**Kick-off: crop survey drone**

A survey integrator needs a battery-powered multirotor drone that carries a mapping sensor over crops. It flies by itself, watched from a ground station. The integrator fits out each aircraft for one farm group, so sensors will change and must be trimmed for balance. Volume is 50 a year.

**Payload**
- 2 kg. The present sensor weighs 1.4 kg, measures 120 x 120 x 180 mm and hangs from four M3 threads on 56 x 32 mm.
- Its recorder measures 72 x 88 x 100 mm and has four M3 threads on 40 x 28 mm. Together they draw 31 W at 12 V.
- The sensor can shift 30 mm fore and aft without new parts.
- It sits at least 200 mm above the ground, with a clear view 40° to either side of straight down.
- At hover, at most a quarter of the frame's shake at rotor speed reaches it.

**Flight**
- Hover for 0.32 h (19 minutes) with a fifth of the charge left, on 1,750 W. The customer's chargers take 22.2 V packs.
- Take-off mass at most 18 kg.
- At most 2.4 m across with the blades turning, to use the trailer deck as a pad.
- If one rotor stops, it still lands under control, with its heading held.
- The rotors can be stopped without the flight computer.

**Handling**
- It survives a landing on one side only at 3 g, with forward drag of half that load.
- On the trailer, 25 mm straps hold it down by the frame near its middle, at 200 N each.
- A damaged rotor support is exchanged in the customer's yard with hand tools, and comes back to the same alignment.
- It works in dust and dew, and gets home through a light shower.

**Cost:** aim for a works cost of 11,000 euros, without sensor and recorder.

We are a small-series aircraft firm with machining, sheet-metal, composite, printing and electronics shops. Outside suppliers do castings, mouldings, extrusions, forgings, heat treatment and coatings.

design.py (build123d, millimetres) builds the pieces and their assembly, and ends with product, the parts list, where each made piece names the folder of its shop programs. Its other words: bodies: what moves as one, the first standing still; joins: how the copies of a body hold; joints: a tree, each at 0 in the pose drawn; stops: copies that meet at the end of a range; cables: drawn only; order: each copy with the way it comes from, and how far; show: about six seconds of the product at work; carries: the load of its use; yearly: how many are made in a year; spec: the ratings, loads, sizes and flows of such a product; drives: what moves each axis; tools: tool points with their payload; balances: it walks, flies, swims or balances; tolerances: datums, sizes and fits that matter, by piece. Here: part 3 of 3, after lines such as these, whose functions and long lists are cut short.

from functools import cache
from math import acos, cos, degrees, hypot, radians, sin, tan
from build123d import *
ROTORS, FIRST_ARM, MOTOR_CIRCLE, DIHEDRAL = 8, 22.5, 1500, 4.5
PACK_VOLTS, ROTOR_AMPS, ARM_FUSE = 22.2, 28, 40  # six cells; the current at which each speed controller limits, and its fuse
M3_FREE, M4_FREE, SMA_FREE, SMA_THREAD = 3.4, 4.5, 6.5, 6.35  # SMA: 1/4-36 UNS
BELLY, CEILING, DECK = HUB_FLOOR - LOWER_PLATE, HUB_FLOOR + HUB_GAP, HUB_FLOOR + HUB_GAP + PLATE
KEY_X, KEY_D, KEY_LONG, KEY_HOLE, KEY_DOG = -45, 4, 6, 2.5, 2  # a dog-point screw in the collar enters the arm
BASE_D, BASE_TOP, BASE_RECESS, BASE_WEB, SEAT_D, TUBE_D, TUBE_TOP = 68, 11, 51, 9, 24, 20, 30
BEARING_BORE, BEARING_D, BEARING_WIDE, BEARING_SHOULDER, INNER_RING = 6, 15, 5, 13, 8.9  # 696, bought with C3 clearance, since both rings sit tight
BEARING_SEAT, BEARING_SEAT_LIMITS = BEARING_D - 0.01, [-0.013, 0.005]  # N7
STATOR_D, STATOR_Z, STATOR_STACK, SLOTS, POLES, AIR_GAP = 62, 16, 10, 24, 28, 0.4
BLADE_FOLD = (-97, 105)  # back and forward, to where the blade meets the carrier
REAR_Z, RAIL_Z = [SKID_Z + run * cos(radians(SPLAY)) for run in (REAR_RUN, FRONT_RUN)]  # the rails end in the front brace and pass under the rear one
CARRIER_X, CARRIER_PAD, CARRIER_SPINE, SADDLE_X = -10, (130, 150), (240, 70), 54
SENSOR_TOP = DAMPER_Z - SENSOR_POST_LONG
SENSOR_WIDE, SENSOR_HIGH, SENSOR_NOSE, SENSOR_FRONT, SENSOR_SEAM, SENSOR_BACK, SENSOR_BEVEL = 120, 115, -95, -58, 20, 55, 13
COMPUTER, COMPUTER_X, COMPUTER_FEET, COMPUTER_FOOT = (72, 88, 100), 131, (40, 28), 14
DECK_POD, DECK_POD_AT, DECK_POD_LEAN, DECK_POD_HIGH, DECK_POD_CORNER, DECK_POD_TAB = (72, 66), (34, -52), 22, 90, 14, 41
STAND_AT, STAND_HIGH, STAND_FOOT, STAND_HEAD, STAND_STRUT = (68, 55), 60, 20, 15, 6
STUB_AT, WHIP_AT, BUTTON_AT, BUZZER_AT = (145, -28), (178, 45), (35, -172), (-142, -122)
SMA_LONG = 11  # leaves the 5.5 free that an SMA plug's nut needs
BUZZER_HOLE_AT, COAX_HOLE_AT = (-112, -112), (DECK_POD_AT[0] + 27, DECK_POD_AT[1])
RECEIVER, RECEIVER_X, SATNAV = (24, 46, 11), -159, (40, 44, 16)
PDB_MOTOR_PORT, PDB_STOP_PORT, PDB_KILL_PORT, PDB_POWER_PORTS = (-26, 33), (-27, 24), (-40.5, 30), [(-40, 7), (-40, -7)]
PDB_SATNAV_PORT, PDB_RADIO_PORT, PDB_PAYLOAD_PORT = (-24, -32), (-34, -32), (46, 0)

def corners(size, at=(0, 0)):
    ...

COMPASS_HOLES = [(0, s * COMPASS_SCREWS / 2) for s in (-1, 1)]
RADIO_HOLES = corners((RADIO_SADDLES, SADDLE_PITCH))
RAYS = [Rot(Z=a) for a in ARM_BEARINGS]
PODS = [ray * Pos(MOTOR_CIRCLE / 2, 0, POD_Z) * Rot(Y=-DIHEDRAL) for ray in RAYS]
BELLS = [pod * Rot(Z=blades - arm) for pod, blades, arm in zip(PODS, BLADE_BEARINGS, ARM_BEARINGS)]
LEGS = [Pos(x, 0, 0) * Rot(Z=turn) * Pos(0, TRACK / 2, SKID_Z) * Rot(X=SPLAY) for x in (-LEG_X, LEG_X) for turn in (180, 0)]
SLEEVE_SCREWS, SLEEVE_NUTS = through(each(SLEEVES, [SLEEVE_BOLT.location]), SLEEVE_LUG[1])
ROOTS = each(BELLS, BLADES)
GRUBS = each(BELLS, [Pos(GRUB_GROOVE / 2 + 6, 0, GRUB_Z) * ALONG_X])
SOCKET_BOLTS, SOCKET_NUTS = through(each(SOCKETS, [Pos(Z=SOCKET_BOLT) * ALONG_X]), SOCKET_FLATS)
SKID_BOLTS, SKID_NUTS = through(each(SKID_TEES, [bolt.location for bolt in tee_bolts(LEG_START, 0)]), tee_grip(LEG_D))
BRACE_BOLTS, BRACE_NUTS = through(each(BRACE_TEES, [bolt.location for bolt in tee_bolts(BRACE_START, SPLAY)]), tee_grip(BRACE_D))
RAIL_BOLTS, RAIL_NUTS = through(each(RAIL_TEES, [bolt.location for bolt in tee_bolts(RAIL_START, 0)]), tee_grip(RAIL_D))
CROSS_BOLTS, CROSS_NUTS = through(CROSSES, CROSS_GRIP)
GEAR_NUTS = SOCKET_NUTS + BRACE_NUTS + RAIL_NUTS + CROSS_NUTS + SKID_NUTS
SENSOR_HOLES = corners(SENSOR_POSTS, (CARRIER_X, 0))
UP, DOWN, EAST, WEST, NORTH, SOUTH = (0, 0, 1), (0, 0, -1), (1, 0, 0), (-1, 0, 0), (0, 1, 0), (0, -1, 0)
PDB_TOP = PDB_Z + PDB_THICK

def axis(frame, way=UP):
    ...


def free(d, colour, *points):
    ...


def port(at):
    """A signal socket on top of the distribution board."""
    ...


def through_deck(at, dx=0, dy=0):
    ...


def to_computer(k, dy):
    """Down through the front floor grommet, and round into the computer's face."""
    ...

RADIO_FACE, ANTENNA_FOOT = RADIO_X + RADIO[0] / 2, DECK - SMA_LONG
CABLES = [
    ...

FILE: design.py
    free(1.6, "blue", ((RECEIVER_X + 6, RECEIVER[1] / 2, DECK + 6), NORTH), ((-132, 38, DECK + 6), EAST), ((-60, 37, DECK + 12), EAST), ((-43, 33, DECK), DOWN), port(PDB_KILL_PORT)),  # its kill channel
    free(1.8, "black", ((DECK_POD_AT[0] + 15, DECK_POD_AT[1] - 1.1, DECK + 12), EAST), *through_deck(COAX_HOLE_AT, 0, -1.1),
         ((80, -40, 634), (1, 0.8, 0)), ((108, -18, 634), (1, 0.2, 0)), ((132, -17, 622), (1, -0.4, 0)), ((*STUB_AT, ANTENNA_FOOT), UP)),  # first satellite antenna
    free(1.8, "black", ((DECK_POD_AT[0] + 15, DECK_POD_AT[1] + 1.1, DECK + 12), EAST), *through_deck(COAX_HOLE_AT, 0, 1.1),
         ((64, -30, 631), NORTH), ((67, 38, 631), NORTH), ((*STAND_AT, CEILING - 2), UP), ((*STAND_AT, ANTENNA_FOOT + STAND_HIGH), UP)),  # second satellite antenna
    free(1.2, "black", ((RECEIVER_X - 4, RECEIVER[1] / 2, DECK + 6), NORTH), ((-135, 56, DECK + 6), EAST), ((-66, 56, DECK + 10), EAST), ((-36, 43, DECK + 2), DOWN),
         ((-22, 43, 638), EAST), ((90, 14, 640), EAST), ((160, 30, 624), (1, 0.6, 0)), ((*WHIP_AT, ANTENNA_FOOT), UP)),  # control antenna
    free(4, "black", ((*PDB_PAYLOAD_PORT, PDB_TOP + 10), UP), ((50, 0, 634.5), (1, 0, 1)), ((60, 0, 638.5), EAST), ((104, 12, 622), EAST), ((140, -10, 632), EAST), ((168, 0, 626), (1, 0, -0.3)), *to_computer(1, 0)),  # 12 V, slack for the hatch
    free(4, "black", ((COMPUTER_X - COMPUTER[0] / 2, 20, 520), WEST), ((66, 28, 490), DOWN), ((72, 40, 440), DOWN), ((66, 42, RAIL_Z + 12), DOWN), ((66, 42, RAIL_Z - 8), DOWN),
         ((66, 26, SENSOR_TOP - 4), DOWN)),  # sensor's power, data, time pulse and trigger, slack across the dampers
    free(4, "white", ((SENSOR_BACK + 20, -38, SENSOR_TOP - 44), EAST), ((SENSOR_BACK + 44, -29, SENSOR_TOP - 68), DOWN), ((SENSOR_BACK + 20, -20, SENSOR_TOP - 92), WEST)),  # inertial unit to sensor
]


# ---------------------------------------------------------------- order of assembly

def names(piece, *numbers):
    return [f"{piece}-{n}" for n in numbers]


def share(piece, k, count):
    """The copies of a piece that belong to the k-th of several like groups."""
    return names(piece, *range(count * k + 1, count * (k + 1) + 1))


def put(copies, way=UP, travel=30):
    return {"put": copies, "from": way, "travel": travel}


def group(name, *steps):
    return {"group": name, "steps": [{"put": steps[0]}, *steps[1:]]}


def arm_groups(k):
    """One arm on the bench. The controller comes with its leads and plugs, which are fed through the pod and the tube; the bell is balanced before it goes on."""
    n, pod, bell = k + 1, PODS[k], BELLS[k]
    up, down, inward = axis(pod), axis(pod, DOWN), axis(pod, WEST)
    low, high = 2 * k + 1, 2 * k + 2
    return [
        group(f"bell {n}", names("Bell cap", n), put(names("Shaft", n), up, 45), put(names("Grub screw", n), axis(GRUBS[k]), 40), put(names("Magnet ring", n), down), put(names("Shim", high), down)),
        # The shaft is pressed through the upper bearing onto a tube anvil, which reaches the inner ring through the empty lower seat.
        # The lower bearing follows under a sleeve that bears on both its rings, with the base held by its rim and the shaft's end backed
        group(f"motor {n}", names("Motor base", n), put(share("Phase pin", k, 3), down), put(names("Bearing outer ring", high) + names("Bearing inner ring", high), up),
              put(names("Stator", n), up), put([f"@bell {n}"], up, 40), put(names("Bearing outer ring", low) + names("Bearing inner ring", low), down),
              put(names("Shim", low), down), {"put": names("E-clip", n), "path": [axis(bell, WEST) * 10, down * 20]}),
        group(f"controller {n}", names("Speed controller", n), put(share("Phase socket", k, 3), up)),
        group(f"keyed half {n}", names("Deep clamp", high), put(names("Dowel", high))),
        group(f"arm {n}", names("Motor pod", n), put(names("Thermal pad", n), up), put([f"@controller {n}"], up), put(share("Controller screw", k, 2), up),
              put(names("Arm", n), inward, 45), put(names("Key screw", n), up), put(share("Pinch screw", k, 2), up),
              put(names("Arm sleeve", n), inward, 170), put(names("Sleeve screw", n), axis(SLEEVE_SCREWS[k])), put(names("Sleeve nut", n), axis(SLEEVE_NUTS[k])),
              put(names("Arm bush", n), inward),
              put([f"@keyed half {n}"]), put(names("Shallow clamp", low), DOWN), put(share("Clamp bolt", 2 * k, 2), DOWN),
              put([f"@motor {n}"], up), put(share("Motor screw", k, 4), down)),
        group(f"outer seat {n}", names("Deep clamp", low), put(names("Dowel", low), DOWN))]


def arm_steps(k):
    """Each arm is screwed down and clamped before the next is taken up."""
    n = k + 1
    return [put([f"@outer seat {n}"]), put(share("Floor screw", 2 * k + 1, 2), DOWN), put([f"@arm {n}"], UP, 60), put(share("Floor screw", 2 * k, 2), DOWN),
            put(names("Shallow clamp", 2 * n)), put(share("Clamp bolt", 2 * k + 1, 2))]


def blades_of(k):
    return share("Clockwise blade" if k % 2 else "Anticlockwise blade", k // 2, 2)


def propeller_steps(k):
    """The two blades are paired by their moment about the pivot, within 5 g mm."""
    n, up = k + 1, axis(PODS[k])
    return [put(names("Blade carrier", n), up), put(share("Blade bush", k, 2), up), put(names("Thrust washer", 4 * k + 1, 4 * k + 3), up), put(blades_of(k), up),
            put(names("Thrust washer", 4 * k + 2, 4 * k + 4), up), put(share("Wave spring", k, 2), up),
            put(names("Hub cap", n), up), put(share("Pivot screw", k, 2) + share("Propeller screw", k, 2), up)]

def hung_posts(piece, screw, count, post_from, screw_from):
    """Each post is held while its screw goes in."""
    return [step for n in range(1, count + 1) for step in (put(names(piece, n), post_from), put(names(screw, n), screw_from))]


def bolt_steps(piece, bolts, nuts, k, count):
    """The k-th set of like bolts, and their nuts."""
    first = next(n for n, place in enumerate(GEAR_NUTS, 1) if place is nuts[k * count])
    return [put(share(piece, k, count), axis(bolts[k * count]), 55), put(names("Gear nut", *range(first, first + count)), axis(bolts[k * count], DOWN), 15)]


BRACES = ("Rear brace-1", "Front brace-1")


def trestle(k):
    """Two legs, their sockets and the brace between them."""
    steps = []
    for i, side in ((2 * k, SOUTH), (2 * k + 1, NORTH)):
        steps += [put(names("Rail tee" if k else "Rail cross", i % 2 + 1), side, 170), put(names("Brace tee", i + 1), side, 45), *bolt_steps("Brace bolt", BRACE_BOLTS, BRACE_NUTS, i, 2)]
    for i in (2 * k, 2 * k + 1):
        steps += [put(names("Leg", i + 1), axis(LEGS[i], DOWN), 240), put(names("Leg socket", i + 1), axis(LEGS[i]), 45), *bolt_steps("Socket bolt", SOCKET_BOLTS, SOCKET_NUTS, i, 1)]
    return group(f"trestle {k + 1}", [BRACES[k]], *steps)


def skid_steps(k):
    steps = [put(names("Foam sleeve", k + 1), EAST, 470), {"put": share("Tape band", k, 2), "in_place": "wound"}]
    for j, side in enumerate((WEST, EAST)):
        end = 2 * k + j
        steps += [put(names("Skid tee", k + 2 * j + 1), side, 140), put(names("Foam foot", end + 1), side, 110), {"put": share("Cable tie", end, 2), "in_place": "tied"}, put(names("Skid plug", end + 1), side)]
    return [group(f"skid {k + 1}", names("Skid", k + 1), *steps), put([f"@skid {k + 1}"], axis(LEGS[k], DOWN), 45),
            *[step for i in (k, k + 2) for step in bolt_steps("Skid bolt", SKID_BOLTS, SKID_NUTS, i, 2)]]


def all_of(piece, count):
    return share(piece, 0, count)


ORDER = [
    trestle(0), {"put": ["@trestle 1"]}, put(all_of("Rail", 2), EAST, 180),
    put(names("Rail saddle", 1, 2), EAST, 250), put(names("Rail saddle", 3, 4), EAST, 140), put(["Rail saddle-6"], WEST, 150), put(["Rail saddle-5"], WEST, 110), put(all_of("Rail plug", 2), WEST),
    trestle(1), put(["@trestle 2"], EAST, 50), *bolt_steps("Rail bolt", RAIL_BOLTS, RAIL_NUTS, 0, 4), *bolt_steps("Cross bolt", CROSS_BOLTS, CROSS_NUTS, 0, 2),
    *skid_steps(0), *skid_steps(1),
    group("carrier", ["Payload carrier-1"], put(all_of("Damper ball", 8)), put(["Damper plate-1"]), put(["Compass-1"]), put(all_of("Compass screw", 2), DOWN), put(all_of("Saddle screw", 8))),
    {"put": ["@carrier"], "path": [(0, 0, 20), (0, -330, 0)]}, put(all_of("Saddle nut", 8), DOWN),
    group("payload", ["Sensor-1", "Inertial unit-1"], put(all_of("Sensor stud", 4)), put(all_of("Sensor post", 4))), put(["@payload"], DOWN, 70), put(all_of("Sensor screw", 4), UP, 15),
    put(["Data radio-1"], DOWN), put(all_of("Radio screw", 4)),
    *[step for k in range(ROTORS) for step in arm_groups(k)],
    group("power board", ["Distribution board-1"], put(all_of("Arm socket", 8)), put(all_of("Battery socket", 2), DOWN)),
    group("hatch", ["Hatch-1"], put(all_of("Board spacer", 4)), put(["@power board"]), put(all_of("Board screw", 4)), put(all_of("Board nut", 4), DOWN)),
    group("tray", ["Battery tray-1"], put(all_of("Pack pad", 4)), put(["Pack guide-1"]), put(all_of("Guide screw", 4), DOWN)),
    group("hub", ["Lower plate-1"], put(all_of("Hatch nut", 4) + all_of("Floor grommet", 2)),
          *hung_posts("Spacer", "Spacer screw", 4, UP, DOWN), *hung_posts("Tray post", "Tray screw", 8, DOWN, UP), put(all_of("Post sleeve", 8), DOWN, 140),
          *[step for k in range(ROTORS) for step in arm_steps(k)],
          put(["Payload computer-1"], DOWN), put(all_of("Computer screw", 4), UP, 50),
          put(["@hatch"], DOWN, 150), put(all_of("Hatch screw", 4), DOWN),
          *[{"put": names("Arm plug", k + 1), "path": [axis(ray, EAST) * 9, (0, 0, 50)]} for k, ray in enumerate(RAYS)],
          put(["@tray"], DOWN, 50), put(share("Tray screw", 1, 8), DOWN)),
    put(["@hub"], UP, 60), put(all_of("Socket screw", 16), UP, 60),
    group("stand", ["Antenna stand-1"], put(["Satellite antenna-2"]), put(["Antenna nut-3"], DOWN, 70)),
    group("deck", ["Upper plate-1"], put(all_of("Deck grommet", 2) + all_of("Small grommet", 3)), put(names("Spacer", 5, 6)), put(names("Spacer screw", 5, 6), DOWN),
          put(["Control receiver-1", "Satellite receiver-1", "Buzzer-1"]),
          put(["Deck pod-1"]), put(all_of("Deck pod screw", 2)), put(all_of("Deck pod nut", 2), DOWN), put(["@stand"]), put(all_of("Stand screw", 3), DOWN),
          put(["Satellite antenna-1", "Control antenna-1", "Arming button-1"]), put(["Antenna nut-1", "Antenna nut-2", "Button nut-1"], DOWN)),
    put(["@deck"]), put(all_of("Deck screw", 32)), put(names("Spacer screw", *range(7, 11))),
    put(all_of("Autopilot ball", 4)), put(["Autopilot plate-1"]), put(["Flight controller-1"]),  # the signal leads are plugged in through the deck's window before the cover goes on
    put(["Avionics cover-1"], UP, 50), put(names("Spacer screw", 11, 12)), {"put": ["Lead tie-1"], "in_place": "tied"},
    *[step for k in range(ROTORS) for step in propeller_steps(k)],
    *[step for n, way in ((1, NORTH), (2, SOUTH)) for step in (group(f"pack {n}", names("Battery", n), put(names("Pack fuse", n), way)), put([f"@pack {n}"], WEST, 260))],
    {"put": all_of("Battery strap", 2), "in_place": "threaded"}, put(all_of("Battery plug", 2), DOWN, 20),
]


# ---------------------------------------------------------------- product

def made(name, material, finish, **more):
    return {name: {"folder": name.lower().replace(" ", "_"), "material": material, "finish": finish, **more}}


def unit(name, sold_as, finish, material, grams, **more):
    return {name: {"bought": sold_as, "finish": finish, "material": material, "grams": grams, **more}}


def standard(size, *pieces, finish="stainless steel"):
    return {name: {"bought": size, "finish": finish} for name in pieces}


def tapped(points, deep):
    return [{"male": False, "d": 3, "pitch": 0.5, "from": [x, y, 0], "to": [x, y, -deep]} for x, y in points]


def rotor_body(k):
    pairs = ("Bearing inner ring", "Shim", "Blade bush", "Wave spring", "Pivot screw", "Propeller screw")
    return ([f"{piece}-{k + 1}" for piece in ("Bell cap", "Magnet ring", "Shaft", "Grub screw", "E-clip", "Blade carrier", "Hub cap")]
            + [copy for piece in pairs for copy in share(piece, k, 2)] + share("Thrust washer", k, 4))


def blade_hinge(i):
    k = i // 2
    return {"name": f"fold {i + 1}", "type": "hinge", "on": f"rotor {k + 1}", "moves": f"blade {i + 1}", "at": ROOTS[i].position, "axis": axis(ROOTS[i], DOWN if k % 2 else UP),
            "range": BLADE_FOLD, "holds_by": [f"Thrust washer-{2 * i + 2}", blades_of(k)[i % 2]]}


def arm_joins(k):
    n = k + 1
    joins = [[f"Arm-{n}", copy, "clamp"] for copy in share("Deep clamp", k, 2) + share("Shallow clamp", k, 2) + names("Motor pod", n) + names("Arm sleeve", n)]
    joins += [[f"Dowel-{i}", f"Deep clamp-{i}", "press"] for i in (2 * k + 1, 2 * k + 2)]
    # The inner rings are a transition fit on the ground shaft (h5, up to 0.008 tight) and go on under a hand press; with its clip off, the shaft is pushed out from below
    for piece, count, holder, how in (("Bearing outer ring", 2, "Motor base", "press"), ("Bearing inner ring", 2, "Shaft", "press"),
                                      ("Phase pin", 3, "Motor base", "snap"), ("Phase socket", 3, "Speed controller", "solder")):
        joins += [[copy, f"{holder}-{n}", how] for copy in share(piece, k, count)]
    pairs = (("Arm bush", "Arm", "press"), ("Thermal pad", "Motor pod", "glue"), ("Stator", "Motor base", "glue"), ("Magnet ring", "Bell cap", "glue"), ("Shaft", "Bell cap", "press"),
             ("E-clip", "Shaft", "snap"), ("Arm plug", "Arm socket", "press"))
    return joins + [[f"{a}-{n}", f"{b}-{n}", how] for a, b, how in pairs] + [[f"Arm socket-{n}", "Distribution board-1", "solder"]]


# Every screw in a tapped metal hole is set with medium thread locker; the others have lock nuts or cut their own thread
# The XT plugs hold by their sprung contacts and pull off by hand
JOINS = [
    *[join for k in range(ROTORS) for join in arm_joins(k)],
    *[[f"Battery socket-{n}", other, how] for n in (1, 2) for other, how in (("Distribution board-1", "solder"), (f"Battery plug-{n}", "press"))],
    *[[f"{piece}-{i + 1}", other, "clamp"] for i in range(4) for piece, other in (("Skid tee", f"Skid-{i % 2 + 1}"), ("Brace tee", f"Leg-{i + 1}"))],
    *[[f"Rail tee-{n}", "Front brace-1", "clamp"] for n in (1, 2)], *[[f"Rail plug-{n}", f"Rail-{n}", "press"] for n in (1, 2)],
    *[[f"{piece}-{i + 1}", f"{other}-{i // 2 + 1}", how] for i in range(4) for piece, other, how in (("Skid plug", "Skid", "press"), ("Foam foot", "Skid", "press"), ("Tape band", "Foam sleeve", "glue"))],
    *[[f"Foam sleeve-{n}", f"Skid-{n}", "press"] for n in (1, 2)], *[[f"Cable tie-{i + 1}", f"Foam foot-{i // 2 + 1}", "tie"] for i in range(8)],
    *[[f"Rail saddle-{i + 1}", f"Rail-{i % 2 + 1 if i < 4 else 1}", "clamp"] for i in range(6)],
    *[[copy, plate, "snap"] for copy in all_of("Damper ball", 8) for plate in ("Payload carrier-1", "Damper plate-1")],
    *[[copy, plate, "snap"] for copy in all_of("Autopilot ball", 4) for plate in ("Upper plate-1", "Autopilot plate-1")],
    *[[f"Battery strap-{n}", other, "tie"] for n in (1, 2) for other in (f"Battery-{n}", "Battery tray-1")], *[[copy, "Battery tray-1", "glue"] for copy in all_of("Pack pad", 4)],
    *[[f"Pack fuse-{n}", f"Battery-{n}", "glue"] for n in (1, 2)],
    *[[copy, "Lower plate-1", "press"] for copy in all_of("Hatch nut", 4)], ["Lead tie-1", "Leg-1", "tie"],
    *[[copy, "Upper plate-1", "snap"] for copy in all_of("Deck grommet", 2) + all_of("Small grommet", 3)], *[[copy, "Lower plate-1", "snap"] for copy in all_of("Floor grommet", 2)],
    ["Flight controller-1", "Autopilot plate-1", "glue"], *[[copy, "Upper plate-1", "glue"] for copy in ("Control receiver-1", "Satellite receiver-1", "Buzzer-1")],  # double-sided foam tape, not drawn
]

LAMINATE, STRONG, ALLOY, NYLON = "phenolic laminate", "aluminium 7075-T6", "aluminium 6061-T6", "PA12"
CARBON, TUBE_BLACK, BLACK, BLACK_NYLON, FOAM = "#2b2e36 plastic", "#23262d anodised", "#17181c anodised", "#1b1c20 plastic", "#8fdcd6 plastic"
SMA = [{"male": True, "d": SMA_THREAD, "pitch": 0.706, "from": [0, 0, 0], "to": [0, 0, -SMA_LONG]}]
RUBBER = "black rubber", "rubber EPDM"
SENSOR = "mapping sensor with inertial unit, 12 V 16 W"
MOTOR = "frameless outrunner motor 6210, 24 slots, 28 poles, 300 rpm/V, 22.2 V 700 W"


def flight():
    turns, moves = [0] * ROTORS, []
    for more, faster in ((1, ()), (4, ()), (3, (0, 2, 4, 6)), (3, (2, 3, 4, 5))):
        turns = [done + more + 2 * (k in faster) for k, done in enumerate(turns)]
        moves.append({"move": {f"rotor {k + 1}": (-1) ** k * 360 * done for k, done in enumerate(turns)}, "seconds": 1.5, "steady": bool(moves)})
    return moves


product = {
    "name": "Survey octocopter",
    "yearly": 50,
    "pieces": {
        **made("Lower plate", STRONG, TUBE_BLACK), **made("Upper plate", LAMINATE, "#4a505e plastic"), **made("Battery tray", LAMINATE, CARBON), **made("Payload carrier", LAMINATE, CARBON),
        **made("Damper plate", LAMINATE, CARBON), **made("Autopilot plate", LAMINATE, CARBON), **made("Hatch", LAMINATE, CARBON),
        **made("Arm", STRONG, TUBE_BLACK), **made("Leg", STRONG, TUBE_BLACK), **made("Skid", STRONG, TUBE_BLACK),
        **made("Rear brace", STRONG, TUBE_BLACK), **made("Front brace", STRONG, TUBE_BLACK), **made("Rail", STRONG, TUBE_BLACK),
        **made("Deep clamp", ALLOY, BLACK), **made("Shallow clamp", ALLOY, BLACK), **made("Motor pod", STRONG, BLACK), **made("Leg socket", ALLOY, BLACK),
        **made("Spacer", ALLOY, BLACK), **made("Tray post", ALLOY, "#3c4048 anodised"), **made("Sensor post", ALLOY, BLACK),
        **made("Motor base", ALLOY, BLACK), **made("Bell cap", STRONG, BLACK), **made("Shaft", "stainless steel 420", "stainless steel"),
        **made("Blade carrier", STRONG, BLACK), **made("Hub cap", STRONG, BLACK),
        **made("Anticlockwise blade", "PA6-GF30", "#93a1bd plastic"), **made("Clockwise blade", "PA6-GF30", "#93a1bd plastic"),
        **made("Skid tee", NYLON, BLACK_NYLON), **made("Brace tee", NYLON, BLACK_NYLON), **made("Rail tee", NYLON, BLACK_NYLON),
        **made("Rail cross", NYLON, BLACK_NYLON), **made("Rail saddle", NYLON, BLACK_NYLON), **made("Arm sleeve", NYLON, "#23262d plastic"), **made("Pack guide", NYLON, BLACK_NYLON),
        **made("Avionics cover", NYLON, "#464e63 plastic"), **made("Deck pod", NYLON, BLACK_NYLON), **made("Antenna stand", NYLON, "#d5d8dc plastic"),
        **made("Foam sleeve", "foam", FOAM), **made("Foam foot", "foam", FOAM),
        **made("Distribution board", "FR4", "black plastic"), **made("Speed controller", "FR4", "green plastic"),
        **unit("Stator", MOTOR, "copper", "electrical steel M270-35A", 125), **unit("Magnet ring", MOTOR, "blackened steel", "mild steel S235", 72),
        **standard("BEARING 696", "Bearing outer ring", "Bearing inner ring"), **standard("DIN6799 5", "E-clip"), **standard("ISO4026 M3x6", "Grub screw"),
        **unit("Shim", "shim washer 6 x 8 x 0.5", "stainless steel", "stainless steel 304", 0.1), **unit("Thermal pad", "self-adhesive thermal gap pad 44 x 18 x 2.5, 3 W/mK", "grey rubber", "silicone", 3.9),
        **standard("ISO4762 M3x20", "Clamp bolt"), **standard("ISO2338 3x12", "Dowel"), **standard("CLINCH M3", "Hatch nut"), **standard("ISO4762 M3x12", "Pinch screw", "Motor screw"),
        **standard("ISO4762 M3x22", "Propeller screw", finish="blackened steel"), **standard("ISO4762 M3x10", "Socket screw"),
        **standard("ISO7380 M2.5x5", "Controller screw"), **standard("ISO7380 M3x12", "Deck pod screw"), **standard("ISO7380 M3x20", "Saddle screw", "Board screw"),
        **standard("ISO7380 M3x16", "Radio screw"), **standard("ISO7380 M3x8", "Hatch screw", "Compass screw"), **standard("ISO7380 M3x14", "Sleeve screw"),
        **unit("Wave spring", "crest-to-crest wave spring 10 x 7, free length 4, 25 N/mm", "stainless steel", "stainless spring steel 301", 0.25),
        **unit("Thrust washer", "acetal washer 6.2 x 14 x 0.5", "white plastic", "acetal (POM)", 0.09),
        **unit("Key screw", "set screw with dog point, ISO 4028 M4 x 6", "stainless steel", "stainless steel 304", 0.4,
               threads=[{"male": True, "d": KEY_D, "pitch": 0.7, "from": [0, 0, 0], "to": [0, 0, KEY_DOG - KEY_LONG]}]),
        **standard("ISO7380 M3x10", "Spacer screw", "Floor screw", "Deck screw", "Tray screw", "Computer screw", "Sensor screw"), **standard("ISO7380 M4x18", "Pivot screw"),
        **standard("ISO7380 M4x30", "Socket bolt", "Brace bolt", "Rail bolt", finish="blackened steel"), **standard("ISO7380 M4x35", "Skid bolt", finish="blackened steel"),
        **standard("ISO4762 M4x50", "Cross bolt", finish="blackened steel"),
        **standard("ISO10511 M3", "Board nut", "Saddle nut", "Deck pod nut", "Sleeve nut"), **standard("ISO10511 M4", "Gear nut", finish="blackened steel"),
        **standard("TAPPING 2.9x9.5", "Stand screw", "Guide screw"), **standard("ROD M3x14", "Sensor stud"), **unit("Blade bush", "steel spacer bush 6 x 4.1 x 9", "stainless steel", "stainless steel 304", 1.1),
        **unit("Antenna nut", "SMA panel nut 1/4-36", "brass", "brass C360", 0.4, threads=[{"male": False, "d": SMA_THREAD, "pitch": 0.706, "from": [0, 0, 0], "to": [0, 0, 2]}]),
        **unit("Button nut", "panel nut M10 x 0.75", "brass", "brass C360", 1.7, threads=[{"male": False, "d": 10, "pitch": 0.75, "from": [0, 0, 0], "to": [0, 0, 3]}]),
        **unit("Board spacer", "nylon spacer 7 x 3.2 x 10", "white plastic", "PA6", 0.3), **unit("Floor grommet", "rubber grommet 16 x 12, panel 3", *RUBBER, 0.9),
        **unit("Deck grommet", "rubber grommet 16 x 12, panel 2.5", *RUBBER, 0.7), **unit("Small grommet", "rubber grommet 10 x 7, panel 2.5", *RUBBER, 0.4),
        **unit("Arm bush", "ribbed cable bush for tube 25", *RUBBER, 2), **unit("Skid plug", "ribbed tube plug 20", *RUBBER, 4), **unit("Rail plug", "ribbed tube plug 16", *RUBBER, 1.5),
        **unit("Damper ball", "hollow gimbal damper ball 13 x 10, Shore A 30, 2.5 N/mm", "black rubber", "silicone", 0.7),
        **unit("Autopilot ball", "hollow flight controller damper ball 10 x 10, Shore A 20, 0.5 N/mm", "blue rubber", "silicone", 0.45),
        **unit("Pack pad", "self-adhesive non-slip rubber pad 60 x 36 x 1", *RUBBER, 2.6), **unit("Lead tie", "cable tie 3.6", "white plastic", "PA6", 0.4, flexible=True),
        **unit("Post sleeve", "heat-shrink sleeve 6 x 0.4", "#3c4048 plastic", "PVC", 1.4),
        **unit("Tape band", "PVC tape", "#f2c318 plastic", "PVC", 1, flexible=True), **unit("Cable tie", "cable tie 3.6", "#2f8f96 plastic", "PA6", 0.6, flexible=True),
        **unit("Battery strap", "hook-and-loop strap with buckle 20 x 800", "black fabric", "fabric", 11),
        **unit("Battery", "lithium-polymer battery 6S 22.2 V 16 Ah 15C, with protection, thermistor and balance lead", "#b88a48 plastic", "PVC", 2000),
        **unit("Pack fuse", "strip fuse 125 A, 32 V DC, in an insulating case", "black plastic", "PA6", 25),
        **unit("Arm socket", "XT60PW board socket, 60 A peak", "#f2c318 plastic", "PA6", 4), **unit("Arm plug", "XT60 plug, 60 A peak", "#f2c318 plastic", "PA6", 4),
        **unit("Phase socket", "3.5 mm bullet connector, board socket, 60 A peak", "brass", "brass C360", 1),
        **unit("Phase pin", "3.5 mm bullet connector, plug in an insulating panel bush, 60 A peak", "black plastic", "PA6", 1.4),
        **unit("Battery socket", "XT90 board socket, 120 A peak", "#f2c318 plastic", "PA6", 7), **unit("Battery plug", "XT90-S anti-spark plug, 120 A peak", "#f2c318 plastic", "PA6", 10),
        **unit("Flight controller", "flight controller with gyroscopes, accelerometers, barometer, two supply inlets, eight motor outputs and a payload trigger, 5 V 2.5 W", "dark grey plastic", "ABS", 45),
        **unit("Compass", "three-axis compass, CAN, 5 V 0.2 W", "black plastic", "ABS", 10, threads=tapped(COMPASS_HOLES, -7)),
        **unit("Control receiver", "radio control receiver 2.4 GHz with a switched output, 5 V 0.5 W", "black plastic", "ABS", 12),
        **unit("Satellite receiver", "two-antenna RTK satellite receiver with two ports and a time pulse, 5 V 1 W", "black paint", ALLOY, 40),
        **unit("Satellite antenna", "helical satellite antenna, SMA", "#1d222b plastic", "ABS", 18, threads=SMA),
        **unit("Control antenna", "stub antenna 2.4 GHz, SMA", "#232c66 plastic", "ABS", 8, threads=SMA),
        **unit("Arming button", "latching arming push button with lamp, 5 V", "#2247c4 plastic", "ABS", 8, threads=[{"male": True, "d": 10, "pitch": 0.75, "from": [0, 0, 0], "to": [0, 0, -14]}]),
        **unit("Buzzer", "piezo buzzer 5 V 0.1 W", "#2a2f38 plastic", "ABS", 6),
        **unit("Data radio", "data radio 900 MHz with whip antenna, 5 V 4 W", "#d5d9dc paint", ALLOY, 90, threads=tapped(RADIO_HOLES, 8)),
        **unit("Payload computer", "payload computer and recorder, fanless, 12 V 15 W", "#8e9096 paint", ALLOY, 650, threads=tapped(corners(COMPUTER_FEET), 9)),
        **unit("Sensor", SENSOR, "#76849b paint", ALLOY, 1200, threads=tapped(SENSOR_HOLES, 9)),
        **unit("Inertial unit", SENSOR, "#d42a3c paint", ALLOY, 200),
    },
    "bodies": {"frame": ["Lower plate-1"], **{f"rotor {k + 1}": rotor_body(k) for k in range(ROTORS)},
               **{f"blade {i + 1}": [blades_of(i // 2)[i % 2]] for i in range(2 * ROTORS)}},
    "joins": JOINS,
    "tolerances": {"Motor base": {"features": [{"at": [BEARING_SEAT / 2, 0, z], "size": BEARING_SEAT_LIMITS} for z in (BASE_WEB + BEARING_WIDE / 2, TUBE_TOP - BEARING_WIDE / 2)]}},
    "joints": [*[{"name": f"rotor {k + 1}", "type": "hinge", "on": "frame", "moves": f"rotor {k + 1}", "at": (pod * Pos(Z=STATOR_Z)).position, "axis": axis(pod)} for k, pod in enumerate(PODS)],
               *[blade_hinge(i) for i in range(2 * ROTORS)]],
    "stops": [{"joint": f"fold {i + 1}", "at": end, "between": [blades_of(i // 2)[i % 2], f"Blade carrier-{i // 2 + 1}"]} for i in range(2 * ROTORS) for end in BLADE_FOLD],
    # Direct drive: 0.032 N m an ampere, so 19 A rated and 31 A peak in the phases. Hover takes 0.5 N m at 3400 rpm; at the controller's limit, 4800 rpm, a rotor gives 40 N, twice the hover's thrust
    "drives": [{"joint": f"rotor {n}", "by": [f"Stator-{n}", f"Magnet ring-{n}"], "rated": 0.6, "peak": 1.0, "speed": 30000} for n in range(1, ROTORS + 1)],
    "tools": [{"on": "Damper plate-1", "at": [CARRIER_X, 0, SENSOR_TOP - SENSOR_HIGH / 2], "payload_kg": 2}],
    "balances": True,
    "cables": CABLES,
    "order": ORDER,
    "show": flight(),
    "carries": [{"on": ["Damper plate-1"], "newtons": 20}],
    # Loads: a rotor's thrust at top speed; the packs, and one leg, in a landing on one skid at 3 g; that leg's drag when it drifts
    "spec": {"grams": 14000, "volts": PACK_VOLTS, "watts": 1750, "run_hours": 0.32,
             "loads": [{"on": "Motor pod-1", "newtons": 42, "way": axis(PODS[0]), "at": PODS[0].position}, {"on": "Battery tray-1", "newtons": 120, "way": DOWN},
                       {"on": "Leg socket-1", "newtons": 230, "way": DOWN}, {"on": "Skid tee-1", "newtons": 115, "way": EAST}]},
}
